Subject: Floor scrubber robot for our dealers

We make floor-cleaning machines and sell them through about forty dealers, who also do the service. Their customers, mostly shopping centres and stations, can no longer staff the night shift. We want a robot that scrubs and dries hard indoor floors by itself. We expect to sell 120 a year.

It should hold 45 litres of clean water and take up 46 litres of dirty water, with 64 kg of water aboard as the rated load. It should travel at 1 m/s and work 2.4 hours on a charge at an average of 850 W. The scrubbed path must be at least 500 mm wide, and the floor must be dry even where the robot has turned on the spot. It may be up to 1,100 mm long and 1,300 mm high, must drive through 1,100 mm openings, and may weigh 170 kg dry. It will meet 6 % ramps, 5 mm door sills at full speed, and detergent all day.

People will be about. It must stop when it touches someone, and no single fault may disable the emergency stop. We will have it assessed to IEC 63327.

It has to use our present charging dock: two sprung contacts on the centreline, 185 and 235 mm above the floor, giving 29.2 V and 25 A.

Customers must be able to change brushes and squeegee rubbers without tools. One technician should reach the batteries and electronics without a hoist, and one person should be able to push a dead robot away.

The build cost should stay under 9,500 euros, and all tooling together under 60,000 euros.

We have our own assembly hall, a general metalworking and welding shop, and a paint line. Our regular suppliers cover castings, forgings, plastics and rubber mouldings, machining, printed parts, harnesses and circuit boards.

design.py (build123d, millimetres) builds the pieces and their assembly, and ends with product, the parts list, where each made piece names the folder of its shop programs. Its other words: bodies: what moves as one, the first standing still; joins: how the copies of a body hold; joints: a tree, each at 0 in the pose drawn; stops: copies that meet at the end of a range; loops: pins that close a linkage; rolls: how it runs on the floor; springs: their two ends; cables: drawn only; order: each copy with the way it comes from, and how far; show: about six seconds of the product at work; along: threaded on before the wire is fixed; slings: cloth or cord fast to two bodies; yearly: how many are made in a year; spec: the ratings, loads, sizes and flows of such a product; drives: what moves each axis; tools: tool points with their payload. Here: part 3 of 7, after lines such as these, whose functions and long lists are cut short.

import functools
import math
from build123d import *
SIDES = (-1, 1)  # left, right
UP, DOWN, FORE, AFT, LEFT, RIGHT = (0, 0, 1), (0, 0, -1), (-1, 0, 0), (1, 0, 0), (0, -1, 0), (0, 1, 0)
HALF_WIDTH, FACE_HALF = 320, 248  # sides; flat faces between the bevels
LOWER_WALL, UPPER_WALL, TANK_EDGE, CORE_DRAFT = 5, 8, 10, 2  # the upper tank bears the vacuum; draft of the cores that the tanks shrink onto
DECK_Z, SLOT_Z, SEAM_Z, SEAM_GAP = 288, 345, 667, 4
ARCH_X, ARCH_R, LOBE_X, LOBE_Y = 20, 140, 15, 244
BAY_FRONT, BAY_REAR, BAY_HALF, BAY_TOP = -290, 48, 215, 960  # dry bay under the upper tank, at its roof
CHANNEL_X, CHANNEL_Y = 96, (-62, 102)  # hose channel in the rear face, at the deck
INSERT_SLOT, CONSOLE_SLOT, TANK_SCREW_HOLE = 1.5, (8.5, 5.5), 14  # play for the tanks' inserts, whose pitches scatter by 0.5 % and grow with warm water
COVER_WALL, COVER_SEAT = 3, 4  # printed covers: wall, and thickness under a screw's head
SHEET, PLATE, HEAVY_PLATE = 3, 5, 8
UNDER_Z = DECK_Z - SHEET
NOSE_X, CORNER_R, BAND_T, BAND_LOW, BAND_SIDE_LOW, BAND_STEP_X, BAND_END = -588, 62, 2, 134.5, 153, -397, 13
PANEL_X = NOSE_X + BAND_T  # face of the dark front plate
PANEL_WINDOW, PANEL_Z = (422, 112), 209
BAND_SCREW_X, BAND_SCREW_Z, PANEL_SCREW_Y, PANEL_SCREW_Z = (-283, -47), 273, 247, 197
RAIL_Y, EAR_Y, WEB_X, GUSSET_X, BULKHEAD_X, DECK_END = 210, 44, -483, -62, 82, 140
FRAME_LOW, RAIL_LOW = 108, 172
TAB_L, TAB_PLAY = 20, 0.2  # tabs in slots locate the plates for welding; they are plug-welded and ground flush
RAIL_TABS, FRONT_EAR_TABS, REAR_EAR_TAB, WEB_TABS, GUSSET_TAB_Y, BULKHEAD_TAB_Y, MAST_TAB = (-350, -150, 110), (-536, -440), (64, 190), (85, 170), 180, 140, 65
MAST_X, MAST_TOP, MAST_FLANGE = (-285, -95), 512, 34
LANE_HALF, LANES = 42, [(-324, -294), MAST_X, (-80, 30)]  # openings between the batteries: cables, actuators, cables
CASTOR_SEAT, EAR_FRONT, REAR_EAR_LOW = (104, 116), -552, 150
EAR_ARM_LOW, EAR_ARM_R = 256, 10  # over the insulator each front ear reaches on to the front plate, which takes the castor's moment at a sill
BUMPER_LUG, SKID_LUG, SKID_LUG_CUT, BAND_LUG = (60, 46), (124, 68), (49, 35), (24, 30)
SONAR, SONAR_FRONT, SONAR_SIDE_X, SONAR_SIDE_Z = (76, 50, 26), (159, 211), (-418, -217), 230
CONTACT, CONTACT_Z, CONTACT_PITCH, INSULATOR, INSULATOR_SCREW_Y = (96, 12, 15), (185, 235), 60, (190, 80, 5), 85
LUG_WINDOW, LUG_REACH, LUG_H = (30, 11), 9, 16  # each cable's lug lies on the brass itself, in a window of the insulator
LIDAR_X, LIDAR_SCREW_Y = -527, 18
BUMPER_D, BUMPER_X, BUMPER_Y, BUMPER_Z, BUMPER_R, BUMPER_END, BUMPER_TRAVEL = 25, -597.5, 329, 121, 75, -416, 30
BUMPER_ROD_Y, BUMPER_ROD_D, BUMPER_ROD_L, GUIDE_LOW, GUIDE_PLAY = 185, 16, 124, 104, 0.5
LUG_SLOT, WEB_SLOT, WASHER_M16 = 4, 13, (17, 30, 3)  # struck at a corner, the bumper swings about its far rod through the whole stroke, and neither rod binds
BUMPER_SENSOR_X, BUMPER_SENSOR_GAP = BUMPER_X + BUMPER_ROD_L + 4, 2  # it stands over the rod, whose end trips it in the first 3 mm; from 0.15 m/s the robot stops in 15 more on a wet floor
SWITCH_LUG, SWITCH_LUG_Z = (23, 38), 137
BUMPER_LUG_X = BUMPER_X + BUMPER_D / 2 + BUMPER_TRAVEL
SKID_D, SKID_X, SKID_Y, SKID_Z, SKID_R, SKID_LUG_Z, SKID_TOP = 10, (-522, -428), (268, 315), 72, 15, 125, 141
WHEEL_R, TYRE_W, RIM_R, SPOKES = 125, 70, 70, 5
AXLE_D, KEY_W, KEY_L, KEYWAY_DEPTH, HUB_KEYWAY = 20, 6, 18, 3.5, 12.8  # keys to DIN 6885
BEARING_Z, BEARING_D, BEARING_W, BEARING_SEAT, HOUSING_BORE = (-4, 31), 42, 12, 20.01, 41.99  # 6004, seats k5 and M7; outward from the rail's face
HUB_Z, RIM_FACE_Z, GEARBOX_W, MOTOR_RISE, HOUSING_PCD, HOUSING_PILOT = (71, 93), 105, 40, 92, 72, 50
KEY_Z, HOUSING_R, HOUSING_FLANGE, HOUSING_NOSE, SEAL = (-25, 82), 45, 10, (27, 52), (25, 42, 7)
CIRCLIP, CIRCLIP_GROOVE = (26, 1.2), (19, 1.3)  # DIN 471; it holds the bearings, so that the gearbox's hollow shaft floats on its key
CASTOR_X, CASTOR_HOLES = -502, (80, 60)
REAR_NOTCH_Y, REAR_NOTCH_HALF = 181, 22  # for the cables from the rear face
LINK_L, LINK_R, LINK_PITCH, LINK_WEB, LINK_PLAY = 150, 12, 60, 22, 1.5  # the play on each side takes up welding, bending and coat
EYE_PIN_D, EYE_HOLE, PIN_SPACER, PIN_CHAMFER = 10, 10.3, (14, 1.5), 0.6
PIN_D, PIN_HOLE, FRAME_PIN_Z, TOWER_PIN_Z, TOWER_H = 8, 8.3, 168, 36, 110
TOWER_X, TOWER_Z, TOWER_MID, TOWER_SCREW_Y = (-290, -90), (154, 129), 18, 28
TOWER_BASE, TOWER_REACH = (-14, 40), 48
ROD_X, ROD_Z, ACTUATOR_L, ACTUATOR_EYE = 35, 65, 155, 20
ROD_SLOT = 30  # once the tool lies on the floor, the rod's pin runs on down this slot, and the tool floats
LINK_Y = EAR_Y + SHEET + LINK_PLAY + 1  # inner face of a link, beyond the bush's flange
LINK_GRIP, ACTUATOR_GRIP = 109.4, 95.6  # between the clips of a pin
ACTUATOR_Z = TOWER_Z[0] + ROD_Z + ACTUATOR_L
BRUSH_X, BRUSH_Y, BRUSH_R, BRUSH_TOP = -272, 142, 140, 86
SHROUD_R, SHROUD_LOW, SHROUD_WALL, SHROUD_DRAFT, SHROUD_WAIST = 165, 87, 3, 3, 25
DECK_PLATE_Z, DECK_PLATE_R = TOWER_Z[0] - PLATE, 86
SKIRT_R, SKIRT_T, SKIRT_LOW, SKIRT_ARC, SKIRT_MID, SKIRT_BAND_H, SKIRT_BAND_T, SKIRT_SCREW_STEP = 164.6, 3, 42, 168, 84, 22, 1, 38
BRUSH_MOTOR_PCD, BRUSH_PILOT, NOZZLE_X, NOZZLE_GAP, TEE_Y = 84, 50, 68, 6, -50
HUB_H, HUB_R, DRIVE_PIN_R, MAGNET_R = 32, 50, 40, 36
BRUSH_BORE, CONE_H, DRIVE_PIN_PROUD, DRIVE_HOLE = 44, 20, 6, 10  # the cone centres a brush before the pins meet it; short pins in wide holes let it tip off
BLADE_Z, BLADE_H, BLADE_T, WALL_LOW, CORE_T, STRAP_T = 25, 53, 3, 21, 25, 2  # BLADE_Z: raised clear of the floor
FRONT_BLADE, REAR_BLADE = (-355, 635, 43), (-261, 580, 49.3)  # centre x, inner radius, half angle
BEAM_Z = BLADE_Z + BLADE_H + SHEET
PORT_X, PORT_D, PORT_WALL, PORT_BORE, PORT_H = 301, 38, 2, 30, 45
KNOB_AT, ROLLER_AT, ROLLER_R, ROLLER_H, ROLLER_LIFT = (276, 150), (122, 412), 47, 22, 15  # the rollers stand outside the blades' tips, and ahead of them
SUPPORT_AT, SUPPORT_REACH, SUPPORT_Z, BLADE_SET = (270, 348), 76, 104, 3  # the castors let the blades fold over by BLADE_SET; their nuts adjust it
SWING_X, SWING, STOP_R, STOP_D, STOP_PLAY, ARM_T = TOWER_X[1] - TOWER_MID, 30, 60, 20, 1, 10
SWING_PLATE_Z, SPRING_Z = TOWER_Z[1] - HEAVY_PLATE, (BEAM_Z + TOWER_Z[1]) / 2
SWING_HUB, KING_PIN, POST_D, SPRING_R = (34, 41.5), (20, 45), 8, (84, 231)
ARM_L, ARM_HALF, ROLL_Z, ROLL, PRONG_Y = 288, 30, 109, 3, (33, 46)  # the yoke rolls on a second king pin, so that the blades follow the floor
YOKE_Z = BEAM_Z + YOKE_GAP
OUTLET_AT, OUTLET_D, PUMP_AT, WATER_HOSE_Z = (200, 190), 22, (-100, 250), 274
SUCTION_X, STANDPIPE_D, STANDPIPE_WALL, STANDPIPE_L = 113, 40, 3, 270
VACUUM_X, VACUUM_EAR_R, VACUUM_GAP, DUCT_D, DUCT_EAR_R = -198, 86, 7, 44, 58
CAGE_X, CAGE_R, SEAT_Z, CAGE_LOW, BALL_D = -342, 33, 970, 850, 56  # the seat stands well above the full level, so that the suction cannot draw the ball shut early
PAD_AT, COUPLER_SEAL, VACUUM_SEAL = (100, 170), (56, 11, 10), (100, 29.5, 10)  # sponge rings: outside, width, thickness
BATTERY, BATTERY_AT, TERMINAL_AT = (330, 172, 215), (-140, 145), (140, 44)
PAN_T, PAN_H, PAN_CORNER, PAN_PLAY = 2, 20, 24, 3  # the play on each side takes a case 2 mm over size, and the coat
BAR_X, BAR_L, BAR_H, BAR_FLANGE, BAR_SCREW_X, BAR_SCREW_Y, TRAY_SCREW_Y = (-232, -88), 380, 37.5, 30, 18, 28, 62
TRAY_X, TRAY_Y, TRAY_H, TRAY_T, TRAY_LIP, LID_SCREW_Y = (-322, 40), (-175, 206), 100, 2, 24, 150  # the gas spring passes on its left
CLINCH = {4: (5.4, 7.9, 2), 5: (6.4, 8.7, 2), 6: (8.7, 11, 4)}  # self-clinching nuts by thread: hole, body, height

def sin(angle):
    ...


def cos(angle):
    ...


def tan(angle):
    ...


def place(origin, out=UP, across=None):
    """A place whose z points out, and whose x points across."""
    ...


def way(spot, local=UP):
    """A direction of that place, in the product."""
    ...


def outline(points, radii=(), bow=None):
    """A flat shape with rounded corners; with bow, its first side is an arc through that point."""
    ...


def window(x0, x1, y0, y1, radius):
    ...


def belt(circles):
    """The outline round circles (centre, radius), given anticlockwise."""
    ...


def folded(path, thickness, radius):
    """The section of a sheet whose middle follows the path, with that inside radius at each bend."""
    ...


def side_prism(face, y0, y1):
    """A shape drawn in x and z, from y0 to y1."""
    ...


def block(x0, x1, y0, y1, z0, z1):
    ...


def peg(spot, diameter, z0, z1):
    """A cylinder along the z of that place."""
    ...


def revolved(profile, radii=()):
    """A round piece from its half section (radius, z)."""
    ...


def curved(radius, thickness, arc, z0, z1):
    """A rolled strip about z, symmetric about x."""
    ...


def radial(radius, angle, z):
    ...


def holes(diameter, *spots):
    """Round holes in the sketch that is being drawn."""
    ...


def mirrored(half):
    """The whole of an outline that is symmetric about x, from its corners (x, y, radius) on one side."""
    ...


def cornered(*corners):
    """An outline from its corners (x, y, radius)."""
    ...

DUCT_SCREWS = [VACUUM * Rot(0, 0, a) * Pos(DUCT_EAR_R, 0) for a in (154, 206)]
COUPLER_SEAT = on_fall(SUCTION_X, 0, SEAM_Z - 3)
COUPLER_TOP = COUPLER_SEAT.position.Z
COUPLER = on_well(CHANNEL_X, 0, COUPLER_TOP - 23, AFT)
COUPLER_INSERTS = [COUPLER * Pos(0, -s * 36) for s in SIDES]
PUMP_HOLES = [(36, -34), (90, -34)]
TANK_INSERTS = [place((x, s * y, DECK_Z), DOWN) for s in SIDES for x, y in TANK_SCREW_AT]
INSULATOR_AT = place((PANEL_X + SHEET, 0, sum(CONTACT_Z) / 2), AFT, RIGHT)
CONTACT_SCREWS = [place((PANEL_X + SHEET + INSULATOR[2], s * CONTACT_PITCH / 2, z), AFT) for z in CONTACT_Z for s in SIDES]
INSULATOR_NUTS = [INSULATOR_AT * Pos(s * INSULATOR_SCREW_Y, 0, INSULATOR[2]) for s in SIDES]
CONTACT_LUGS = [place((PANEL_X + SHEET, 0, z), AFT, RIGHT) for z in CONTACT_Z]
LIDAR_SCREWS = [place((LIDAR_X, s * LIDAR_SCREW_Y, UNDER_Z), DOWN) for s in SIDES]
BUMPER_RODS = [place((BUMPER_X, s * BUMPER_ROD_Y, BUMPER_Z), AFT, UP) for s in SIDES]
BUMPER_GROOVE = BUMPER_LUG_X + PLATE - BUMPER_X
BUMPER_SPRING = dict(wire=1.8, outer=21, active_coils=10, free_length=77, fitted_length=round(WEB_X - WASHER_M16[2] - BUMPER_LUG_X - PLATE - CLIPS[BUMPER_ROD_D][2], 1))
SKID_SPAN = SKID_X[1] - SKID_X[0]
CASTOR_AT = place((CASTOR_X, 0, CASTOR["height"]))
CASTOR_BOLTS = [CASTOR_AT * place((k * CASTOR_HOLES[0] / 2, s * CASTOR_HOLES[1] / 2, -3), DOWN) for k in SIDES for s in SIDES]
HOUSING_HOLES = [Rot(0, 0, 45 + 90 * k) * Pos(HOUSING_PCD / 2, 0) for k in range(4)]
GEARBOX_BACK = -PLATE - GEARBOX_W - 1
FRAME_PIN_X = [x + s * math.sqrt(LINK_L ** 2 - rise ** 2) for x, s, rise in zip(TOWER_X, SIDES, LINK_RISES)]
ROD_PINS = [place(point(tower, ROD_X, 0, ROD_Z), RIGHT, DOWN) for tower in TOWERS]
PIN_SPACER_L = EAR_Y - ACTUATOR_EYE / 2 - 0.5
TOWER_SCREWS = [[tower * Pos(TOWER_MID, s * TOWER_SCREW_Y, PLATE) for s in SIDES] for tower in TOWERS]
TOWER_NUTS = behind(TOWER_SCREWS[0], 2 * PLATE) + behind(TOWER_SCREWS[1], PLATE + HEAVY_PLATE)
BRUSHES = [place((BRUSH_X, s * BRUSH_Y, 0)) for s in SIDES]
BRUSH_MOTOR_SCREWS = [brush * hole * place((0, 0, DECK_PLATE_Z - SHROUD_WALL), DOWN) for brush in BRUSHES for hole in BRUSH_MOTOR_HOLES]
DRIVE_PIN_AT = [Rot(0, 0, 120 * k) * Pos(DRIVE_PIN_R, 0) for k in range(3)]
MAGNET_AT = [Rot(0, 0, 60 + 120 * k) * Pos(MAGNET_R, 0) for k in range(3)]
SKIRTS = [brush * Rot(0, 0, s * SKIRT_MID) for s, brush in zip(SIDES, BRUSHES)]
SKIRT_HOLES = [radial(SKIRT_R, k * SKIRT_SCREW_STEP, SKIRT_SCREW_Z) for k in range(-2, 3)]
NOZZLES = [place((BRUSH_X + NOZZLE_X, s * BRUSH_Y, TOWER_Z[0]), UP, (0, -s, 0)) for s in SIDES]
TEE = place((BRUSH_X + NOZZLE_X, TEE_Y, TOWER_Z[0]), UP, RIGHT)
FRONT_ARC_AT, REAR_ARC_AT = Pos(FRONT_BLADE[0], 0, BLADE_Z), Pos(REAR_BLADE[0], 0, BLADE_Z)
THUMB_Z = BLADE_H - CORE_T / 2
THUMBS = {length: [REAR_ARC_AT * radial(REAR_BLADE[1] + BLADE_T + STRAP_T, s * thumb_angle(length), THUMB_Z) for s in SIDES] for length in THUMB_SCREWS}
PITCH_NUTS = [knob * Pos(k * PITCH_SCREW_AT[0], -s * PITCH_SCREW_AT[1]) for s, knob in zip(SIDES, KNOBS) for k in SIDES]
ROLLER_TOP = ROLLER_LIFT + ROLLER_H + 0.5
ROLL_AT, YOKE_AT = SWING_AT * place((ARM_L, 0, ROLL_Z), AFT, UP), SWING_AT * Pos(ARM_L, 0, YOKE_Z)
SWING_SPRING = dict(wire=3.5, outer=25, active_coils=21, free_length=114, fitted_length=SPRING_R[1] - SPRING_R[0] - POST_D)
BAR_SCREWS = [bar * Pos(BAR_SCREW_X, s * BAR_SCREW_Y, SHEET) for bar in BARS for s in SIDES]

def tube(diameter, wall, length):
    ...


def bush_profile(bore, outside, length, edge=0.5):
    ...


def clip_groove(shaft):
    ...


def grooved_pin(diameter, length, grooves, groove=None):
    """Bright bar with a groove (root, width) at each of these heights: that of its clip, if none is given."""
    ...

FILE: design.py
def make_float_duct():
    """Leads air from high in the tank to the vacuum motor."""
    run_z, wall = BAY_TOP + 55, 2.5
    foot, head, seat = (VACUUM_X, 0, BAY_TOP - 11), (CAGE_X, 0, run_z), Pos(CAGE_X, 0, 0)
    with BuildPart() as duct:
        with BuildLine() as path:
            FilletPolyline(foot, (VACUUM_X, 0, run_z), head, (CAGE_X, 0, SEAT_Z), radius=30)
        with BuildSketch(Plane(foot)):
            Circle(DUCT_D / 2 - 0.15)
            Circle(DUCT_D / 2 - wall, mode=Mode.SUBTRACT)
        sweep(path=path.line)
        with BuildSketch(Plane.XY.offset(BAY_TOP + UPPER_WALL)):  # flange
            add(belt([(foot[:2], DUCT_D / 2 + 2), *[((spot.position.X, spot.position.Y), 7) for spot in DUCT_SCREWS[::-1]]]))
            holes(DUCT_D - 2 * wall, foot)
        extrude(amount=4, dir=UP)
        add([peg(spot, 10, -UPPER_WALL - 15, -UPPER_WALL - 1) for spot in DUCT_SCREWS])
        add([peg(spot, 2.8, -UPPER_WALL - 13, 0) for spot in DUCT_SCREWS], mode=Mode.SUBTRACT)
        with BuildPart():  # cage
            add(seat * revolved([(DUCT_D / 2 - 1, SEAT_Z), (CAGE_R - 3, SEAT_Z), (CAGE_R - 3, CAGE_LOW), (CAGE_R, CAGE_LOW), (CAGE_R, SEAT_Z + 3), (DUCT_D / 2 - 1, SEAT_Z + 8)]))
            for k in range(6):
                with Locations(seat * Rot(0, 0, 30 + 60 * k) * Pos(CAGE_R, 0, (SEAT_Z + CAGE_LOW) / 2 + 3)):
                    Box(16, 20, SEAT_Z - CAGE_LOW - 22, mode=Mode.SUBTRACT)
            add(peg(place((CAGE_X, 0, CAGE_LOW + 6), RIGHT), 4.3, -50, 50), mode=Mode.SUBTRACT)
    return duct.part


def make_hose_coupler():
    """Takes the suction hose."""
    top, root, axis = COUPLER_TOP, COUPLER.position.X + 1, Pos(SUCTION_X, 0, 0)
    with BuildPart() as coupler:
        add(COUPLER * block(-11, 22, -44, 44, 0, COVER_SEAT))
        with BuildSketch(Plane(COUPLER_SEAT)):
            add(window(root - SUCTION_X, 30, -30, 30, 0))
        extrude(amount=-5)
        for s in SIDES:
            add(side_prism(outline([(root, top - 34), (SUCTION_X + 24, top - 4), (root, top - 4)]), s * 26, s * 29))
        add(axis * revolved([(0, top - 60), (PORT_D / 2 - 1.5, top - 60), (PORT_D / 2, top - 56), (PORT_D / 2, top - 2), (0, top - 2)]))
        add([peg(axis, PORT_D - 6, top - 61, top + 1), *[peg(spot, 5.5, -1, 6) for spot in COUPLER_INSERTS]], mode=Mode.SUBTRACT)
    return coupler.part


def make_coupler_seal():
    return tube(*COUPLER_SEAL)


def make_vacuum_seal():
    """Lies between roof and motor, and hugs the duct's spigot, so that no air passes the float by"""
    return tube(*VACUUM_SEAL)


# ---------------------------------------------------------------- Frame: a weldment of cut plates, of which only the deck and the front plate show
def tabs(*spots, turn=0):
    """Tabs at these places on an edge of the sketch that is being drawn."""
    with Locations(*spots):
        Rectangle(TAB_L, 2 * SHEET, rotation=turn)


def tab_slots(width, *spots, turn=0):
    with Locations(*spots):
        Rectangle(TAB_L + TAB_PLAY, width + TAB_PLAY, rotation=turn, mode=Mode.SUBTRACT)

def make_frame_deck():
    half, nose = HALF_WIDTH - BAND_T - 0.5, PANEL_X + 0.5
    with BuildPart() as deck:
        with BuildSketch():
            add(mirrored([(nose, half, CORNER_R - BAND_T - 0.5), (LOBE_X - 5, half, 3), (LOBE_X - 5, LOBE_Y - 4, 3), (DECK_END, LOBE_Y - 4, 10),
                          (DECK_END, CHANNEL_Y[1] + 5, 10), (BULKHEAD_X + SHEET, CHANNEL_Y[1] + 5, 5)]))
            add(DECK_OPENINGS, mode=Mode.SUBTRACT)
            holes(TANK_SCREW_HOLE, *TANK_INSERTS)
            holes(3.4, *LIDAR_SCREWS)
            holes(14, (LIDAR_X, 0))
            for s in SIDES:
                tab_slots(PLATE, *[(x, s * (RAIL_Y + PLATE / 2)) for x in RAIL_TABS])
                tab_slots(SHEET, *[(x, s * (EAR_Y + SHEET / 2)) for x in (*FRONT_EAR_TABS, REAR_EAR_TAB[0])])
                tab_slots(2 * SHEET, *[(MAST_MID + k * MAST_TAB, s * EAR_Y) for k in SIDES])
                tab_slots(SHEET, *[(WEB_X + SHEET / 2, s * y) for y in WEB_TABS], (GUSSET_X + SHEET / 2, s * GUSSET_TAB_Y), (BULKHEAD_X + SHEET / 2, s * BULKHEAD_TAB_Y), turn=90)
        extrude(amount=SHEET)
    return deck.part


def make_rail():
    with BuildPart() as rail:
        with BuildSketch():
            add(cornered((PANEL_X + SHEET, UNDER_Z, 0), (PANEL_X + SHEET, BAND_LOW + 2.5, 0), (BUMPER_LUG_X, BAND_LOW + 2.5, 2), (BUMPER_LUG_X, FRAME_LOW, 2), (WEB_X + 26, FRAME_LOW, 8),
                         (WEB_X + 43, RAIL_LOW, 15), (-105, RAIL_LOW, 20), (-55, WHEEL_R - 47, 20), (55, WHEEL_R - 47, 20), (DECK_END, 230, 20), (DECK_END, UNDER_Z, 0)))
            add([window(x0, x1, RAIL_LOW + 28, UNDER_Z - 25, 15) for x0, x1 in ((-560, -505), (-450, -290), (-250, -110))], mode=Mode.SUBTRACT)
            holes(HOUSING_PILOT + 0.1, (0, WHEEL_R))
            holes(9, *[Pos(0, WHEEL_R) * hole for hole in HOUSING_HOLES])
            tabs(*[(x, UNDER_Z) for x in RAIL_TABS])
        extrude(amount=PLATE)
    return rail.part


def make_front_plate():
    with BuildPart() as plate:
        with BuildSketch():
            add(window(CORNER_R - HALF_WIDTH, HALF_WIDTH - CORNER_R, BAND_LOW + 2.5, UNDER_Z, 2))
            with Locations(*[(s * SONAR_FRONT[0], SONAR_FRONT[1]) for s in SIDES]):
                SlotOverall(*SONAR[:2], mode=Mode.SUBTRACT)
            with Locations(*[(0, z) for z in CONTACT_Z]):
                SlotOverall(CONTACT[0] + 5, CONTACT[1] + 5, mode=Mode.SUBTRACT)
            holes(4, *[(s * INSULATOR_SCREW_Y, sum(CONTACT_Z) / 2) for s in SIDES])  # clinch studs
            holes(CLINCH[5][0], *[(s * PANEL_SCREW_Y, PANEL_SCREW_Z) for s in SIDES])
        extrude(amount=SHEET)
    return plate.part


def make_front_ear():
    pin, nose, low = FRAME_PIN_X[0], PANEL_X + SHEET, FRAME_LOW + HEAVY_PLATE
    with BuildPart() as ear:
        with BuildSketch():
            add(cornered((nose, UNDER_Z, 0), (nose, EAR_ARM_LOW, 0), (EAR_FRONT, EAR_ARM_LOW, EAR_ARM_R), (EAR_FRONT, low, 0), (pin - 10, low, 0), (pin + 14, low + 35, 10), (pin + 14, UNDER_Z, 0)))
            add(window(EAR_FRONT + 14, WEB_X - 12, 190, UNDER_Z - 25, 12), mode=Mode.SUBTRACT)
            tabs((CASTOR_X, low), *[(x, UNDER_Z) for x in FRONT_EAR_TABS])
            holes(PIN_HOLE, (pin, FRAME_PIN_Z), (pin, FRAME_PIN_Z + LINK_PITCH))
        extrude(amount=SHEET)
    return ear.part


def make_rear_ear():
    pin = FRAME_PIN_X[1]
    with BuildPart() as ear:
        with BuildSketch():
            add(cornered((pin - 13, UNDER_Z, 0), (pin - 13, REAR_EAR_LOW, 10), (BULKHEAD_X, REAR_EAR_LOW, 0), (BULKHEAD_X, UNDER_Z, 0)))
            tabs((REAR_EAR_TAB[0], UNDER_Z))
            tabs((BULKHEAD_X, REAR_EAR_TAB[1]), turn=90)
            holes(PIN_HOLE, (pin, FRAME_PIN_Z), (pin, FRAME_PIN_Z + LINK_PITCH))
        extrude(amount=SHEET)
    return ear.part


def make_castor_seat():
    with BuildPart() as seat:
        with BuildSketch():
            RectangleRounded(*CASTOR_SEAT, 8)
            holes(8, *[CASTOR_AT.inverse() * bolt for bolt in CASTOR_BOLTS])  # M8
            holes(10, *[(LIDAR_X - CASTOR_X, s * LIDAR_SCREW_Y) for s in SIDES])  # for the driver of the lidar's screws
            tab_slots(CASTOR_SEAT[1] - 2 * EAR_Y, *[(0, s * CASTOR_SEAT[1] / 2) for s in SIDES])
        extrude(amount=HEAVY_PLATE)
    return seat.part


def make_web():
    inner, low = EAR_Y + SHEET, FRAME_LOW + HEAVY_PLATE
    with BuildPart() as web:
        with BuildSketch():
            add(cornered((inner, UNDER_Z, 0), (inner, low, 0), (BUMPER_ROD_Y - 35, low, 3), (BUMPER_ROD_Y - 30, GUIDE_LOW, 3), (RAIL_Y, GUIDE_LOW, 2), (RAIL_Y, UNDER_Z, 0)))
            add(window(inner + 25, RAIL_Y - 25, 150, UNDER_Z - 25, 15), mode=Mode.SUBTRACT)
            tabs(*[(y, UNDER_Z) for y in WEB_TABS])
            with Locations((BUMPER_ROD_Y, BUMPER_Z)):  # lets the bumper yaw when one corner is struck
                SlotCenterToCenter(WEB_SLOT, BUMPER_ROD_D + GUIDE_PLAY, mode=Mode.SUBTRACT)
        extrude(amount=SHEET)
    return web.part


def make_gusset():
    with BuildPart() as gusset:
        with BuildSketch():
            add(cornered((RAIL_Y - 60, UNDER_Z, 0), (RAIL_Y - 60, UNDER_Z - 14, 4), (RAIL_Y - 12, WHEEL_R, 4), (RAIL_Y, WHEEL_R, 0), (RAIL_Y, UNDER_Z, 0)))
            tabs((GUSSET_TAB_Y, UNDER_Z))
        extrude(amount=SHEET)
    return gusset.part


def make_bulkhead():
    with BuildPart() as bulkhead:
        with BuildSketch():
            add(window(-RAIL_Y, RAIL_Y, REAR_EAR_LOW, UNDER_Z, 1))
            add([window(y - half, y + half, WATER_HOSE_Z - 12, UNDER_Z + 20, 8) for y, half in ((PUMP_AT[0], 12), (20, 16), *[(s * REAR_NOTCH_Y, REAR_NOTCH_HALF) for s in SIDES])], mode=Mode.SUBTRACT)  # hose, cables
            tabs(*[(s * BULKHEAD_TAB_Y, UNDER_Z) for s in SIDES])
            tab_slots(SHEET, *[(s * (EAR_Y + SHEET / 2), REAR_EAR_TAB[1]) for s in SIDES], turn=90)
            holes(CLINCH[5][0], *[(PUMP_AT[0] + x, PUMP_AT[1] + y) for x, y in PUMP_HOLES])
        extrude(amount=SHEET)
    return bulkhead.part


def make_band_lug():
    with BuildPart() as lug:
        with BuildSketch():
            RectangleRounded(*BAND_LUG, 2)
            holes(5, (0, 0))  # M5
        extrude(amount=PLATE)
    return lug.part


def make_bumper_lug():
    with BuildPart() as lug:
        with BuildSketch():
            add(window(RAIL_Y - BUMPER_LUG[0], RAIL_Y, GUIDE_LOW, GUIDE_LOW + BUMPER_LUG[1], 2))
            with Locations((BUMPER_ROD_Y, BUMPER_Z)):  # takes up the pitch errors of both weldments
                SlotCenterToCenter(LUG_SLOT, BUMPER_ROD_D + GUIDE_PLAY, mode=Mode.SUBTRACT)
        extrude(amount=PLATE)
    return lug.part


def make_switch_lug():
    """Welded into the corner of web and rail; holds a bumper switch over its rod."""
    web, rail = WEB_X + SHEET - BUMPER_SENSOR_X, RAIL_Y - BUMPER_ROD_Y
    with BuildPart() as lug:
        with BuildSketch():
            add(window(web, web + SWITCH_LUG[0], rail - SWITCH_LUG[1], rail, 4))
            holes(12, (0, 0))  # M12 x 1
        extrude(amount=PLATE)
    return lug.part


def make_skid_lug():
    root, half = RAIL_Y + PLATE - SKID_Y[0], SKID_LUG[0] / 2
    with BuildPart() as lug:
        with BuildSketch():  # one corner is cut away for the shroud
            add(cornered((-half, root, 0), (half - SKID_LUG_CUT[0], root, 0), (half, root + SKID_LUG_CUT[1], 10), (half, root + SKID_LUG[1], 14), (-half, root + SKID_LUG[1], 14)))
            holes(SKID_D + 1, *[(s * SKID_SPAN / 2, 0) for s in SIDES])
        extrude(amount=PLATE)
    return lug.part


MAST_MID = sum(MAST_X) / 2
MAST_HOLES = [Pos(s * (screw.position.X - MAST_MID), EAR_Y + SHEET - BAR_SCREW_Y, MAST_TOP - DECK_Z) for screw in BAR_SCREWS[::2] for s in SIDES]
MAST_SECTION = [(SHEET / 2, 0), (SHEET / 2, MAST_TOP - DECK_Z - SHEET / 2), (MAST_FLANGE, MAST_TOP - DECK_Z - SHEET / 2)]


def make_mast():
    """Carries the actuators and the battery bars; one piece for both sides."""
    with BuildPart() as mast:
        extrude(Plane.YZ * folded(MAST_SECTION, SHEET, SHEET), (MAST_X[1] - MAST_X[0]) / 2, both=True)
        with BuildSketch(Plane.XZ):
            with GridLocations(2 * (MAST_MID - ROD_PINS[0].position.X), 1, 2, 1), Locations((0, ACTUATOR_Z - DECK_Z)):
                Circle(EYE_HOLE / 2)
            add(window(-38, 38, 40, 175, 20))
        extrude(amount=-SHEET, mode=Mode.SUBTRACT)
        with BuildSketch(Plane.XZ):
            tabs(*[(s * MAST_TAB, 0) for s in SIDES])
        extrude(amount=-SHEET)
        add([peg(spot, CLINCH[6][0], -SHEET, 0) for spot in MAST_HOLES], mode=Mode.SUBTRACT)
    return mast.part


# ---------------------------------------------------------------- Band, bumper and docking contacts
def make_band():
    y, x = HALF_WIDTH - BAND_T / 2, NOSE_X + BAND_T / 2
    with BuildPart() as band:
        extrude(Pos(0, 0, BAND_LOW) * folded([(BAND_END, -y), (x, -y), (x, y), (BAND_END, y)], BAND_T, CORNER_R - BAND_T), DECK_Z - BAND_LOW, dir=UP)
        with BuildSketch(Plane.XZ):
            add(cornered((BAND_STEP_X - 12, BAND_LOW - 1, 0), (0, BAND_LOW - 1, 0), (0, BAND_SIDE_LOW, 0), (BAND_STEP_X, BAND_SIDE_LOW, 4)))
            with Locations((0, WHEEL_R)):
                Circle(ARCH_R)
            with Locations(*[(sonar_x, SONAR_SIDE_Z) for sonar_x in SONAR_SIDE_X]):
                SlotOverall(*SONAR[:2])
            with Locations(*[(screw_x, BAND_SCREW_Z) for screw_x in BAND_SCREW_X]):
                Circle(2.75)
        extrude(amount=HALF_WIDTH + 1, both=True, mode=Mode.SUBTRACT)
        with BuildSketch(Plane.YZ.offset(NOSE_X)):
            with Locations((0, PANEL_Z)):
                RectangleRounded(*PANEL_WINDOW, 2)
            with Locations(*[(s * PANEL_SCREW_Y, PANEL_SCREW_Z) for s in SIDES]):
                Circle(2.75)
        extrude(amount=BAND_T, mode=Mode.SUBTRACT)
    return band.part


def bent(path, radius, diameter, wall=0):
    """Rod or tube, bent along these corners."""
    with BuildPart() as rod:
        with BuildLine() as line:
            FilletPolyline(*path, radius=radius)
        with BuildSketch(Plane(path[0], z_dir=Vector(path[1]) - Vector(path[0]))):
            Circle(diameter / 2)
            if wall:
                Circle(diameter / 2 - wall, mode=Mode.SUBTRACT)
        sweep(path=line.line)
    return rod.part


BUMPER_WALL = 2
BUMPER_PATH = [(BUMPER_END, -BUMPER_Y, BUMPER_Z), (BUMPER_X, -BUMPER_Y, BUMPER_Z), (BUMPER_X, BUMPER_Y, BUMPER_Z), (BUMPER_END, BUMPER_Y, BUMPER_Z)]
SKID_OUT = SKID_Y[1] - SKID_Y[0]
SKID_PATH = [(s * SKID_SPAN / 2, y, z) for s in SIDES for y, z in ((0, SKID_TOP), (0, SKID_Z), (SKID_OUT, SKID_Z))[::-s]]


def make_bumper():
    with BuildPart() as bumper:
        add(bent(BUMPER_PATH, BUMPER_R, BUMPER_D, BUMPER_WALL))
        add([peg(rod, BUMPER_ROD_D, 0, BUMPER_D) for rod in BUMPER_RODS], mode=Mode.SUBTRACT)
    return bumper.part


def make_bumper_rod():
    return grooved_pin(BUMPER_ROD_D, BUMPER_ROD_L, [BUMPER_GROOVE])


def make_skid():
    """Keeps feet and mats from under the corner; both ends are threaded M10."""
    return bent(SKID_PATH, SKID_R, SKID_D)


CONTACT_ROUND, CONTACT_TAP = 4, 9


def make_docking_contact():
    with BuildPart() as contact:
        with BuildSketch():
            SlotOverall(*CONTACT[:2])
        extrude(amount=CONTACT[2])
        fillet(contact.faces().sort_by(Axis.Z)[-1].edges(), CONTACT_ROUND)
        add([peg(Pos(k * CONTACT_PITCH / 2, 0), d, 0, depth) for k in (-1, 0, 1) for d, depth in ((4, CONTACT_TAP - 1.5), (3.3, CONTACT_TAP + 1.5))], mode=Mode.SUBTRACT)  # M4
    return contact.part


def make_insulator():
    """Holds the contacts clear of the steel"""
    with BuildPart() as insulator:
        with BuildSketch():
            RectangleRounded(*INSULATOR[:2], 8)
            holes(4.5, *[INSULATOR_AT.inverse() * screw for screw in CONTACT_SCREWS + INSULATOR_NUTS])
            with Locations(*[(INSULATOR_AT.inverse() * lug).position for lug in CONTACT_LUGS]):
                SlotOverall(*LUG_WINDOW, mode=Mode.SUBTRACT)
        extrude(amount=INSULATOR[2])
    return insulator.part


# ---------------------------------------------------------------- Drive wheels; z runs outward from the rail's face
HOUSING_PROFILE = [(BEARING_D / 2 + 0.5, BEARING_Z[0]), (HOUSING_PILOT / 2 - 0.5, BEARING_Z[0]), (HOUSING_PILOT / 2, BEARING_Z[0] + 0.5), (HOUSING_PILOT / 2, 0), (HOUSING_R - 0.5, 0), (HOUSING_R, 0.5),
                   (HOUSING_R, HOUSING_FLANGE - 0.5), (HOUSING_R - 0.5, HOUSING_FLANGE), (HOUSING_NOSE[0], HOUSING_FLANGE), (HOUSING_NOSE[0], HOUSING_NOSE[1] - 1), (HOUSING_NOSE[0] - 1, HOUSING_NOSE[1]),
                   (BEARING_D / 2 + 0.6, HOUSING_NOSE[1]), (HOUSING_BORE / 2, HOUSING_NOSE[1] - 1), (HOUSING_BORE / 2, BEARING_Z[1]), (BEARING_D / 2 - 2.5, BEARING_Z[1]),
                   (BEARING_D / 2 - 2.5, BEARING_Z[0] + BEARING_W), (HOUSING_BORE / 2, BEARING_Z[0] + BEARING_W), (HOUSING_BORE / 2, BEARING_Z[0] + 0.5)]
COLLAR_Z = BEARING_Z[1] + BEARING_W
AXLE_Z, END_TAP = (GEARBOX_BACK + 1, HUB_Z[1] - 1), 18
SPACER_PROFILE = bush_profile(AXLE_D + 0.2, 26, BEARING_Z[1] - BEARING_Z[0] - BEARING_W, 0.3)
HUB_BORE, RIM_BACK, RIM_LIP, RIM_WELL, WINDOW_R = AXLE_D + 0.02, RIM_FACE_Z - TYRE_W - 2, (72.5, 2), 64, 4.5
RIM_PROFILE = [(HUB_BORE / 2 + 0.5, HUB_Z[0]), (RIM_WELL + 1, HUB_Z[0]), (RIM_WELL + 1, RIM_BACK), (RIM_R - 1, RIM_BACK), (RIM_R, RIM_BACK + 2), (RIM_R, RIM_FACE_Z - RIM_LIP[1]),
               (RIM_LIP[0], RIM_FACE_Z - RIM_LIP[1]), (RIM_LIP[0], RIM_FACE_Z - 0.5), (RIM_LIP[0] - 0.5, RIM_FACE_Z), (RIM_WELL + 1, RIM_FACE_Z), (RIM_WELL - 3, RIM_FACE_Z - 3),
               (14, HUB_Z[1]), (HUB_BORE / 2 + 0.5, HUB_Z[1]), (HUB_BORE / 2, HUB_Z[1] - 0.5), (HUB_BORE / 2, HUB_Z[0] + 0.5)]


def make_bearing_housing():
    """For two 6004 bearings and a lip seal"""
    with BuildPart() as housing:
        add(revolved(HOUSING_PROFILE))
        add([peg(hole, 9, 0, HOUSING_FLANGE) for hole in HOUSING_HOLES], mode=Mode.SUBTRACT)
    return housing.part


def key_seat(z):
    """A seat in a 20 mm shaft for a key to DIN 6885."""
    with BuildPart() as seat:
        with BuildSketch(Plane(place((AXLE_D / 2 - KEYWAY_DEPTH, 0, z), AFT, UP))):
            SlotOverall(KEY_L, KEY_W)
        extrude(amount=KEY_W)
    return seat.part


def keyed_bore(z0, z1):
    return [peg(Pos(), HUB_BORE, z0, z1), block(0, HUB_KEYWAY, -KEY_W / 2 - 0.01, KEY_W / 2 + 0.01, z0, z1)]


def end_tap(spot):
    """M8 in a shaft's end."""
    return [peg(spot, 8, -END_TAP, 0), peg(spot, 6.8, -END_TAP - 4, 0)]


def axle_profile(seat):
    """With that diameter under bearings and gearbox."""
    return [(0, AXLE_Z[0]), (AXLE_D / 2 - 0.6, AXLE_Z[0]), (seat / 2, AXLE_Z[0] + 0.6 + (seat - AXLE_D) / 2), (seat / 2, COLLAR_Z), (SEAL[0] / 2 - 0.5, COLLAR_Z), (SEAL[0] / 2, COLLAR_Z + 1),
            (SEAL[0] / 2, HUB_Z[0] - 0.5), (SEAL[0] / 2 - 0.5, HUB_Z[0]), (AXLE_D / 2, HUB_Z[0]), (AXLE_D / 2, AXLE_Z[1] - 0.6), (AXLE_D / 2 - 0.6, AXLE_Z[1]), (0, AXLE_Z[1])]


def make_axle():
    with BuildPart() as axle:
        add(revolved(axle_profile(BEARING_SEAT)))
        add([key_seat(z) for z in KEY_Z], mode=Mode.SUBTRACT)
        add(end_tap(Pos(0, 0, AXLE_Z[1])), mode=Mode.SUBTRACT)
        with BuildSketch(Plane.XY.offset(BEARING_Z[0])):
            Circle(AXLE_D)
            Circle(CIRCLIP_GROOVE[0] / 2, mode=Mode.SUBTRACT)
        extrude(amount=-CIRCLIP_GROOVE[1], mode=Mode.SUBTRACT)
    return axle.part


def make_end_washer():
    """Clamps a hub on its shaft."""
    with BuildPart() as washer:
        with BuildSketch():
            Circle(13)
            holes(8.5, (0, 0))
        extrude(amount=PLATE)
    return washer.part


def make_bearing_spacer():
    with BuildPart() as spacer:
        add(revolved(SPACER_PROFILE))
    return spacer.part


def rim_window():
    """The opening between two swept spokes."""
    polar = lambda r, angle: (r * cos(angle), r * sin(angle))
    root, lead, trail = polar(14, 40), polar(RIM_WELL - 5, 10), polar(RIM_WELL - 5, -48)
    with BuildSketch() as opening:
        with BuildLine():
            ThreePointArc(root, polar(36, -18), trail)
            ThreePointArc(trail, polar(RIM_WELL - 5, -20), lead)
            ThreePointArc(lead, polar(40, 32), root)
        make_face()
        fillet(opening.vertices(), WINDOW_R)
    return opening.sketch.face()


def make_rim():
    """The tyre's seat is knurled."""
    with BuildPart() as rim:
        add(revolved(RIM_PROFILE))
        with BuildSketch(Plane.XY.offset(HUB_Z[0])):
            with PolarLocations(0, SPOKES):
                add(rim_window())
        extrude(amount=RIM_FACE_Z - HUB_Z[0], dir=UP, mode=Mode.SUBTRACT)
        add(keyed_bore(*HUB_Z), mode=Mode.SUBTRACT)
    return rim.part


# ---------------------------------------------------------------- Lifts
LINK_WEB_X = 30  # the web stays so far from each pin
LINK_SECTION = [(s * (LINK_Y + SHEET / 2), z) for s in SIDES for z in (-LINK_R, LINK_WEB - SHEET / 2)[::-s]]
LINK_PIN_L, ACTUATOR_PIN_L, BUSH_D = LINK_GRIP + 7, ACTUATOR_GRIP + 7, 10


def make_link():
    with BuildPart() as link:
        extrude(Plane.YZ * folded(LINK_SECTION, SHEET, SHEET), 2 * LINK_L, both=True)
        with BuildSketch(Plane.XZ):
            with Locations((LINK_L / 2, 0)):
                SlotCenterToCenter(LINK_L, 2 * LINK_R)
                Rectangle(LINK_L - 2 * LINK_WEB_X, LINK_WEB, align=(Align.CENTER, Align.MIN))
            holes(BUSH_D, (0, 0), (LINK_L, 0))
        extrude(amount=LINK_GRIP, both=True, mode=Mode.INTERSECT)
    return link.part


def make_tower_cheek():
    back, front_end = TOWER_BASE
    with BuildPart() as cheek:
        with BuildSketch():
            add(cornered((back, 0, 0), (front_end, 0, 0), (TOWER_REACH, 12, 6), (TOWER_REACH, ROD_Z + 14, 10), (-back, TOWER_H, 10), (back, TOWER_H, 12)))
            holes(PIN_HOLE, (0, TOWER_PIN_Z), (0, TOWER_PIN_Z + LINK_PITCH))
            with Locations((ROD_X, ROD_Z - ROD_SLOT / 2)):
                SlotCenterToCenter(ROD_SLOT, EYE_HOLE, rotation=90, mode=Mode.SUBTRACT)
        extrude(amount=SHEET)
    return cheek.part


def make_tower_foot():
    with BuildPart() as foot:
        with BuildSketch():
            add(window(*TOWER_BASE, -EAR_Y, EAR_Y, 1))
            holes(33, (TOWER_MID, 0))  # clears the king pin's nut and its socket
            holes(9, *[(TOWER_MID, s * TOWER_SCREW_Y) for s in SIDES])
        extrude(amount=PLATE)
    return foot.part


def clip_grooves(diameter, length, grip):
    return [(length - grip) / 2 - clip_groove(diameter)[1], (length + grip) / 2]


def make_link_pin():
    return grooved_pin(PIN_D, LINK_PIN_L, clip_grooves(PIN_D, LINK_PIN_L, LINK_GRIP))


def make_actuator_pin():
    return grooved_pin(EYE_PIN_D, ACTUATOR_PIN_L, clip_grooves(EYE_PIN_D, ACTUATOR_PIN_L, ACTUATOR_GRIP))


def make_pin_spacer():
    return tube(*PIN_SPACER, PIN_SPACER_L)


# ---------------------------------------------------------------- Brush deck; x and y from the middle between the brushes
DECK_AT = Pos(BRUSH_X, 0)
DECK_HOLES = [*[(6.6, screw) for screw in BRUSH_MOTOR_SCREWS], *[(BRUSH_PILOT + 0.2, brush) for brush in BRUSHES]]
DECK_TAPS = [*[(10, nozzle) for nozzle in NOZZLES], (5, TEE)]
SHROUD_EDGE, SKIRT_HOLE, SHROUD_SPACER = 9, 4.5, 10  # the motors' screws clamp through steel spacers, not through the plastic
HUB_PROFILE = [(HUB_BORE / 2 + 0.5, 0), (HUB_R - 1, 0), (HUB_R, 1), (HUB_R, HUB_H / 2 - 1), (HUB_R - 1, HUB_H / 2), (22, HUB_H / 2), (20, HUB_H / 2 + 2), (20, HUB_H - 1), (19, HUB_H),
               (HUB_BORE / 2 + 0.5, HUB_H), (HUB_BORE / 2, HUB_H - 0.5), (HUB_BORE / 2, 0.5)]
DRIVE_PIN, MAGNET = (8, 20), (20, 5)
CONE_R, CONE_BORES = BRUSH_BORE / 2 - 0.3, (8.5, 15)
CONE_PROFILE = [(CONE_BORES[0] / 2, 0), (CONE_R, 0), (CONE_R, PLATE + 1), (10, CONE_H), (CONE_BORES[1] / 2, CONE_H), (CONE_BORES[1] / 2, PLATE), (CONE_BORES[0] / 2, PLATE)]


def make_brush_plate():
    with BuildPart() as plate:
        with BuildSketch():
            SlotCenterToCenter(2 * BRUSH_Y, 2 * DECK_PLATE_R, rotation=90)
            for diameter, spot in DECK_HOLES + DECK_TAPS + [(9, screw) for screw in TOWER_SCREWS[0]]:
                holes(diameter, DECK_AT.inverse() * spot)
        extrude(amount=PLATE)
    return plate.part


def shroud_dome(inset, low=SHROUD_LOW):
    """The shroud's shape as a solid, so far inside its face."""
    spread = (SHROUD_LOW - low) * tan(SHROUD_DRAFT) - inset / cos(SHROUD_DRAFT)
    with BuildPart() as dome:
        with BuildSketch(Plane.XY.offset(low)) as plan:
            with GridLocations(1, 2 * BRUSH_Y, 1, 2):
                Circle(SHROUD_R + round(spread, 2))
            fillet(plan.vertices().filter_by_position(Axis.Y, -1, 1), SHROUD_WAIST - round(spread, 2))
        extrude(amount=DECK_PLATE_Z - inset - low)
        draft(dome.faces().filter_by(GeomType.CYLINDER), Plane.XY.offset(low), SHROUD_DRAFT)
        fillet(dome.faces().sort_by(Axis.Z)[-1].edges(), SHROUD_EDGE - inset)
    return dome.part


SHROUD_HOLES = [*[(max(d, SHROUD_SPACER + 0.5), DECK_AT.inverse() * spot) for d, spot in DECK_HOLES], *[(d + 4, DECK_AT.inverse() * spot) for d, spot in DECK_TAPS], *[(20, DECK_AT.inverse() * nut) for nut in TOWER_NUTS[:2]]]
SHROUD_SIDE_HOLES = [DECK_AT.inverse() * skirt * hole for skirt in SKIRTS for hole in SKIRT_HOLES]


def make_shroud():
    with BuildPart() as shroud:
        add(shroud_dome(0))
        add(shroud_dome(SHROUD_WALL), mode=Mode.SUBTRACT)
        add([peg(Pos(spot.position.X, spot.position.Y), d, DECK_PLATE_Z - SHROUD_WALL, DECK_PLATE_Z) for d, spot in SHROUD_HOLES], mode=Mode.SUBTRACT)
        add([peg(spot, SKIRT_HOLE, -6, 2) for spot in SHROUD_SIDE_HOLES], mode=Mode.SUBTRACT)
    return shroud.part


def make_skirt():
    with BuildPart() as skirt:
        add(curved(SKIRT_R, SKIRT_T, SKIRT_ARC, SKIRT_LOW, SHROUD_LOW + SKIRT_BAND_H))
        add([peg(hole, SKIRT_HOLE, -2, 6) for hole in SKIRT_HOLES], mode=Mode.SUBTRACT)
    return skirt.part


def make_skirt_band():
    with BuildPart() as band:
        add(curved(SKIRT_R + SKIRT_T, SKIRT_BAND_T, SKIRT_ARC, SHROUD_LOW, SHROUD_LOW + SKIRT_BAND_H))
        add([peg(hole, SKIRT_HOLE, 0, 6) for hole in SKIRT_HOLES], mode=Mode.SUBTRACT)
    return band.part


def make_brush_hub():
    """Drives a brush by three pins and holds it by three magnets"""
    with BuildPart() as hub:
        add(revolved(HUB_PROFILE))
        add(keyed_bore(0, HUB_H), mode=Mode.SUBTRACT)
        add([*[peg(spot, DRIVE_PIN[0], 0, HUB_H) for spot in DRIVE_PIN_AT], *[peg(spot, MAGNET[0] + 0.2, 0, MAGNET[1]) for spot in MAGNET_AT]], mode=Mode.SUBTRACT)
    return hub.part


def make_brush_cone():
    """Clamps the hub on its shaft, and leads the brush onto it"""
    with BuildPart() as cone:
        add(revolved(CONE_PROFILE))
    return cone.part


# ---------------------------------------------------------------- Squeegee; z from the blades' edge
ALL_THUMBS = [spot for spots in THUMBS.values() for spot in spots]
NOTCH, NOTCH_STEP = (6, 8), 9  # water passes the front blade
BRACKET_W, BRACKET_FOOT = 36, 24
BRACKET_SECTION = [(SUPPORT_REACH, SHEET / 2), (SUPPORT_REACH - BRACKET_FOOT, SHEET / 2), (SUPPORT_REACH - BRACKET_FOOT, SUPPORT_Z - BEAM_Z + SHEET / 2), (-BRACKET_W / 2, SUPPORT_Z - BEAM_Z + SHEET / 2)]
POST_PROFILE = [(7.5, 0), (8, 0.5), (8, ROLLER_LIFT), (5, ROLLER_LIFT), (5, ROLLER_TOP - 0.5), (4.5, ROLLER_TOP)]
ROLLER_BORE = 10.2
ROLLER_PROFILE = [(ROLLER_BORE / 2 + 0.3, 0), (ROLLER_R - 3, 0), (ROLLER_R, 3), (ROLLER_R, ROLLER_H - 7), (ROLLER_R - 3, ROLLER_H - 4), (18, ROLLER_H - 4), (9, ROLLER_H),
                  (ROLLER_BORE / 2 + 0.3, ROLLER_H), (ROLLER_BORE / 2, ROLLER_H - 0.3), (ROLLER_BORE / 2, 0.3)]
SWING_HUB_PROFILE, KING_SLEEVE_PROFILE = bush_profile(23, *SWING_HUB), bush_profile(16.2, KING_PIN[0] - 0.03, KING_PIN[1], 0.2)
STOP_POST_L, SPRING_POST_L = TOWER_Z[1] - BEAM_Z - 0.5, SPRING_Z + 6 - BEAM_Z
POST_TAP, SPRING_NECK = 12, (SPRING_Z - BEAM_Z - 2.5, (6, 4))  # the neck holds the spring's hook


def between_blades(front_r, rear_r, half_span):
    """The crescent between two arcs about the blades' centres."""
    with BuildSketch() as crescent:
        with Locations((REAR_BLADE[0], 0)):
            Circle(rear_r)
        with Locations((FRONT_BLADE[0], 0)):
            Circle(front_r, mode=Mode.SUBTRACT)
        Rectangle(1000, 2 * half_span, align=(Align.MIN, Align.CENTER), mode=Mode.INTERSECT)
    return crescent.sketch.face()


def make_beam_plate():
    with BuildPart() as plate:
        with BuildSketch() as plan:
            add(between_blades(FRONT_BLADE[1] - PLATE, REAR_BLADE[1] + BLADE_T + STRAP_T, REAR_BLADE[1] * sin(REAR_BLADE[2]) + 3))
            with Locations(*[(ROLLER_AT[0], s * ROLLER_AT[1]) for s in SIDES]):
                Circle(15)
            fillet(plan.vertices().filter_by(lambda corner: abs(corner.Y) > ROLLER_AT[1] - 30), 3)
            holes(PORT_BORE, (PORT_X, 0))
        extrude(amount=SHEET)
    return plate.part


def thumb_holes(arc_at, diameter):
    return [peg(arc_at.inverse() * spot, diameter, -60, 1) for spot in ALL_THUMBS]

def make_beam_wall():
    with BuildPart() as wall:
        add(curved(FRONT_BLADE[1] - PLATE, PLATE, 2 * FRONT_BLADE[2], WALL_LOW, BLADE_H))
        add(thumb_holes(FRONT_ARC_AT, 5), mode=Mode.SUBTRACT)  # M5
    return wall.part


def front_blade_angle(spot):
    """Where a thumb screw crosses the front blade."""
    start, heading = (FRONT_ARC_AT.inverse() * spot).position, Vector(way(spot))
    along = start.X * heading.X + start.Y * heading.Y
    crossing = start - heading * (along - math.sqrt(along ** 2 - start.X ** 2 - start.Y ** 2 + (FRONT_BLADE[1] + BLADE_T / 2) ** 2))
    return math.degrees(math.atan2(crossing.Y, crossing.X))


def make_front_blade():
    with BuildPart() as blade:
        add(curved(FRONT_BLADE[1], BLADE_T, 2 * FRONT_BLADE[2], 0, BLADE_H))
        add([peg(radial(FRONT_BLADE[1], front_blade_angle(spot), THUMB_Z), 6.5, -2, 6) for spot in ALL_THUMBS], mode=Mode.SUBTRACT)
        with Locations(*[radial(FRONT_BLADE[1], (k + 0.5) * NOTCH_STEP, 0) for k in range(-4, 4)]):
            Box(2 * NOTCH[1], NOTCH[0], 12, mode=Mode.SUBTRACT)
    return blade.part


def make_rear_blade():
    with BuildPart() as blade:
        add(curved(REAR_BLADE[1], BLADE_T, 2 * REAR_BLADE[2], 0, BLADE_H))
        add(thumb_holes(REAR_ARC_AT, 5.5), mode=Mode.SUBTRACT)
    return blade.part


def make_blade_strap():
    with BuildPart() as strap:
        add(curved(REAR_BLADE[1] + BLADE_T, STRAP_T, 2 * REAR_BLADE[2], BLADE_H - CORE_T, BLADE_H))
        add(thumb_holes(REAR_ARC_AT, 5.5), mode=Mode.SUBTRACT)
    return strap.part


CORE_SPAN = FRONT_BLADE[1] * sin(FRONT_BLADE[2]) - 4


def make_squeegee_core():
    """Spaces the blades and roofs the suction channel."""
    with BuildPart() as core:
        with BuildSketch(Plane.XY.offset(BLADE_H - CORE_T)):
            add(between_blades(FRONT_BLADE[1] + BLADE_T, REAR_BLADE[1], CORE_SPAN))
            holes(PORT_BORE, (PORT_X, 0))
        extrude(amount=CORE_T)
        add(thumb_holes(Pos(0, 0, BLADE_Z), 5.5), mode=Mode.SUBTRACT)
    return core.part


def make_suction_port():
    """Takes the 38 mm suction hose"""
    return tube(PORT_D, PORT_WALL, PORT_H)


def make_support_bracket():
    with BuildPart() as bracket:
        extrude(Plane.XZ * folded(BRACKET_SECTION, SHEET, SHEET), BRACKET_W / 2, both=True)
        with BuildSketch():
            with Locations((SUPPORT_REACH, 0)):
                SlotCenterToCenter(2 * SUPPORT_REACH, BRACKET_W)
            holes(9, (0, 0))
        extrude(amount=40, mode=Mode.INTERSECT)
    return bracket.part


def make_roller_post():
    with BuildPart() as post:
        add(revolved([(0, 0), *POST_PROFILE, (0, ROLLER_TOP)]))
        add([peg(Pos(0, 0, ROLLER_TOP), d, -depth, 0) for d, depth in ((6, POST_TAP), (5, POST_TAP + 3))], mode=Mode.SUBTRACT)  # M6
    return post.part


def make_guide_roller():
    with BuildPart() as roller:
        add(revolved(ROLLER_PROFILE))
    return roller.part


def make_swing_arm():
    """Trails from the king pin"""
    sweep_angle = SWING - math.degrees((STOP_PLAY - 0.1) / STOP_R)
    with BuildPart() as arm:
        with BuildSketch():
            add(mirrored([(-32, 28, 22), (38, 69, 25), (84, 69, 25), (130, ARM_HALF, 40), (ARM_L, ARM_HALF, 1)]))
            holes(SWING_HUB[0] + 0.3, (0, 0))
            holes(POST_D + 0.2, (SPRING_R[1], 0))
            SlotArc(Edge.make_circle(STOP_R, start_angle=-sweep_angle, end_angle=sweep_angle), STOP_D + 2 * STOP_PLAY, mode=Mode.SUBTRACT)
            tab_slots(2 * HEAVY_PLATE, (ARM_L, 0), turn=90)
        extrude(amount=ARM_T)
    return arm.part


def make_roll_lug():
    """Stands on the arm's end and holds the second king pin."""
    foot, wing = BEAM_Z + ARM_T - ROLL_Z, PRONG_Y[1] + 4
    stop = (YOKE_Z + ARM_T - ROLL_Z) * cos(ROLL) + PRONG_Y[1] * sin(ROLL)
    with BuildPart() as lug:
        with BuildSketch():
            add(mirrored([(foot - ARM_T, TAB_L / 2, 0), (foot, TAB_L / 2, 0), (foot, ARM_HALF, 0), (stop, ARM_HALF, 0), (stop, wing, 1), (stop + 12, wing, 4), (18, 12, 8)]))
            holes(16.5, (0, 0))
        extrude(amount=HEAVY_PLATE)
    return lug.part


def make_yoke():
    """Its open slots let the beam break away when it strikes something"""
    x, y = KNOB_AT[0] - SWING_X - ARM_L, KNOB_AT[1]
    bed = math.sqrt((SWING_HUB[0] / 2) ** 2 - (ROLL_Z - YOKE_Z - ARM_T) ** 2)
    with BuildPart() as yoke:
        with BuildSketch():
            add(mirrored([(2, PRONG_Y[0], 1), (-10, PRONG_Y[0], 1), (-10, PRONG_Y[1], 1), (20, PRONG_Y[1], 20), (x - 18, y - 28, 30), (x - 18, y + 16, 10), (x + 18, y + 16, 5), (x + 18, y - 34, 20), (x - 24, 0, 25)]))
            Rectangle(2 * (SWING_HUB[1] + 1.6), 2 * bed, mode=Mode.SUBTRACT)  # the hub lies in it
            with Locations(*[(x + 20, s * y) for s in SIDES]):
                SlotCenterToCenter(40, 7, mode=Mode.SUBTRACT)
            holes(6, *[YOKE_AT.inverse() * nut for nut in PITCH_NUTS])  # M6
        extrude(amount=ARM_T)
    return yoke.part


def make_swing_plate():
    with BuildPart() as plate:
        with BuildSketch():
            add(mirrored([(TOWER_MID - TOWER_BASE[1], EAR_Y - 2, 8), (40, EAR_Y - 2, 20), (SPRING_R[0] + 14, 18, 12)]))
            holes(16.5, (0, 0))
            holes(9, *[(0, s * TOWER_SCREW_Y) for s in SIDES])
            holes(STOP_D + 0.2, (STOP_R, 0))
            holes(POST_D + 0.2, (SPRING_R[0], 0))
        extrude(amount=HEAVY_PLATE)
    return plate.part


def make_swing_hub():
    with BuildPart() as hub:
        add(revolved(SWING_HUB_PROFILE))
    return hub.part


def make_king_pin_sleeve():
    """The king pin clamps it to the plate, and the hub's bushes turn on it"""
    with BuildPart() as sleeve:
        add(revolved(KING_SLEEVE_PROFILE))
    return sleeve.part


def make_stop_post():
    return tube(STOP_D, 0, STOP_POST_L)


def make_spring_post():
    return grooved_pin(POST_D, SPRING_POST_L, [SPRING_NECK[0]], SPRING_NECK[1])


def make_bumper_spring():
    return tube(BUMPER_SPRING["outer"], BUMPER_SPRING["wire"], BUMPER_SPRING["fitted_length"])


def make_swing_spring():
    return tube(SWING_SPRING["outer"], SWING_SPRING["wire"], SWING_SPRING["fitted_length"])


# ---------------------------------------------------------------- Battery bars and electronics box
BAR_SECTION = [(BAR_FLANGE, SHEET / 2), (0, SHEET / 2), (0, BAR_H - SHEET / 2), (-BAR_FLANGE, BAR_H - SHEET / 2)]
TRAY_SECTION = [(x + k * inset, z) for k, x in zip((1, -1), TRAY_X) for inset, z in ((TRAY_LIP, TRAY_H - TRAY_T / 2), (TRAY_T / 2, TRAY_H - TRAY_T / 2), (TRAY_T / 2, TRAY_T / 2))[::k]]
COVER_SECTION = [(y + s * (TRAY_T + TRAY_T / 2), z) for s, y in zip(SIDES, TRAY_Y) for z in (0, TRAY_H + TRAY_T / 2)[::-s]]
DECK_OPENINGS = [window(*lane, -LANE_HALF, LANE_HALF, 6) for lane in LANES]
TRAY_OPENINGS = [window(*lane, -LANE_HALF - 8, LANE_HALF + 8, 10) for lane in ((-312, -268), (-46, 28))]
HARNESS_SLOT = window(TRAY_X[0] - 20, -236, 10, 110, 12)  # open to the front, so that the cover comes off with the cables in place


def make_battery_pan():
    with BuildPart() as pan:
        for plane, span, length in ((Plane.XZ, *BATTERY[:2]), (Plane.YZ, *BATTERY[1::-1])):
            section = [(s * (span + 2 * PAN_PLAY + PAN_T) / 2, z) for s in SIDES for z in (PAN_H, PAN_T / 2)[::-s]]
            extrude(plane * folded(section, PAN_T, PAN_T), length / 2 - PAN_CORNER, both=True)
        with BuildSketch(), GridLocations(200, 1, 2, 1):  # for plug welds
            Circle(12)
        extrude(amount=PAN_T, mode=Mode.SUBTRACT)
    return pan.part


def make_battery_bar():
    with BuildPart() as bar:
        extrude(Plane.XZ * folded(BAR_SECTION, SHEET, SHEET), BAR_L / 2, both=True)
        add([peg(Pos(BAR_SCREW_X, s * BAR_SCREW_Y), 6.6, 0, SHEET) for s in SIDES], mode=Mode.SUBTRACT)
        add([peg(Pos(-BAR_SCREW_X, s * TRAY_SCREW_Y), CLINCH[6][0], BAR_H - SHEET, BAR_H) for s in SIDES], mode=Mode.SUBTRACT)
    return bar.part


def sponge_pad(width, length, thickness):
    with BuildPart() as pad:
        with BuildSketch():
            RectangleRounded(width, length, 3)
        extrude(amount=thickness)
    return pad.part
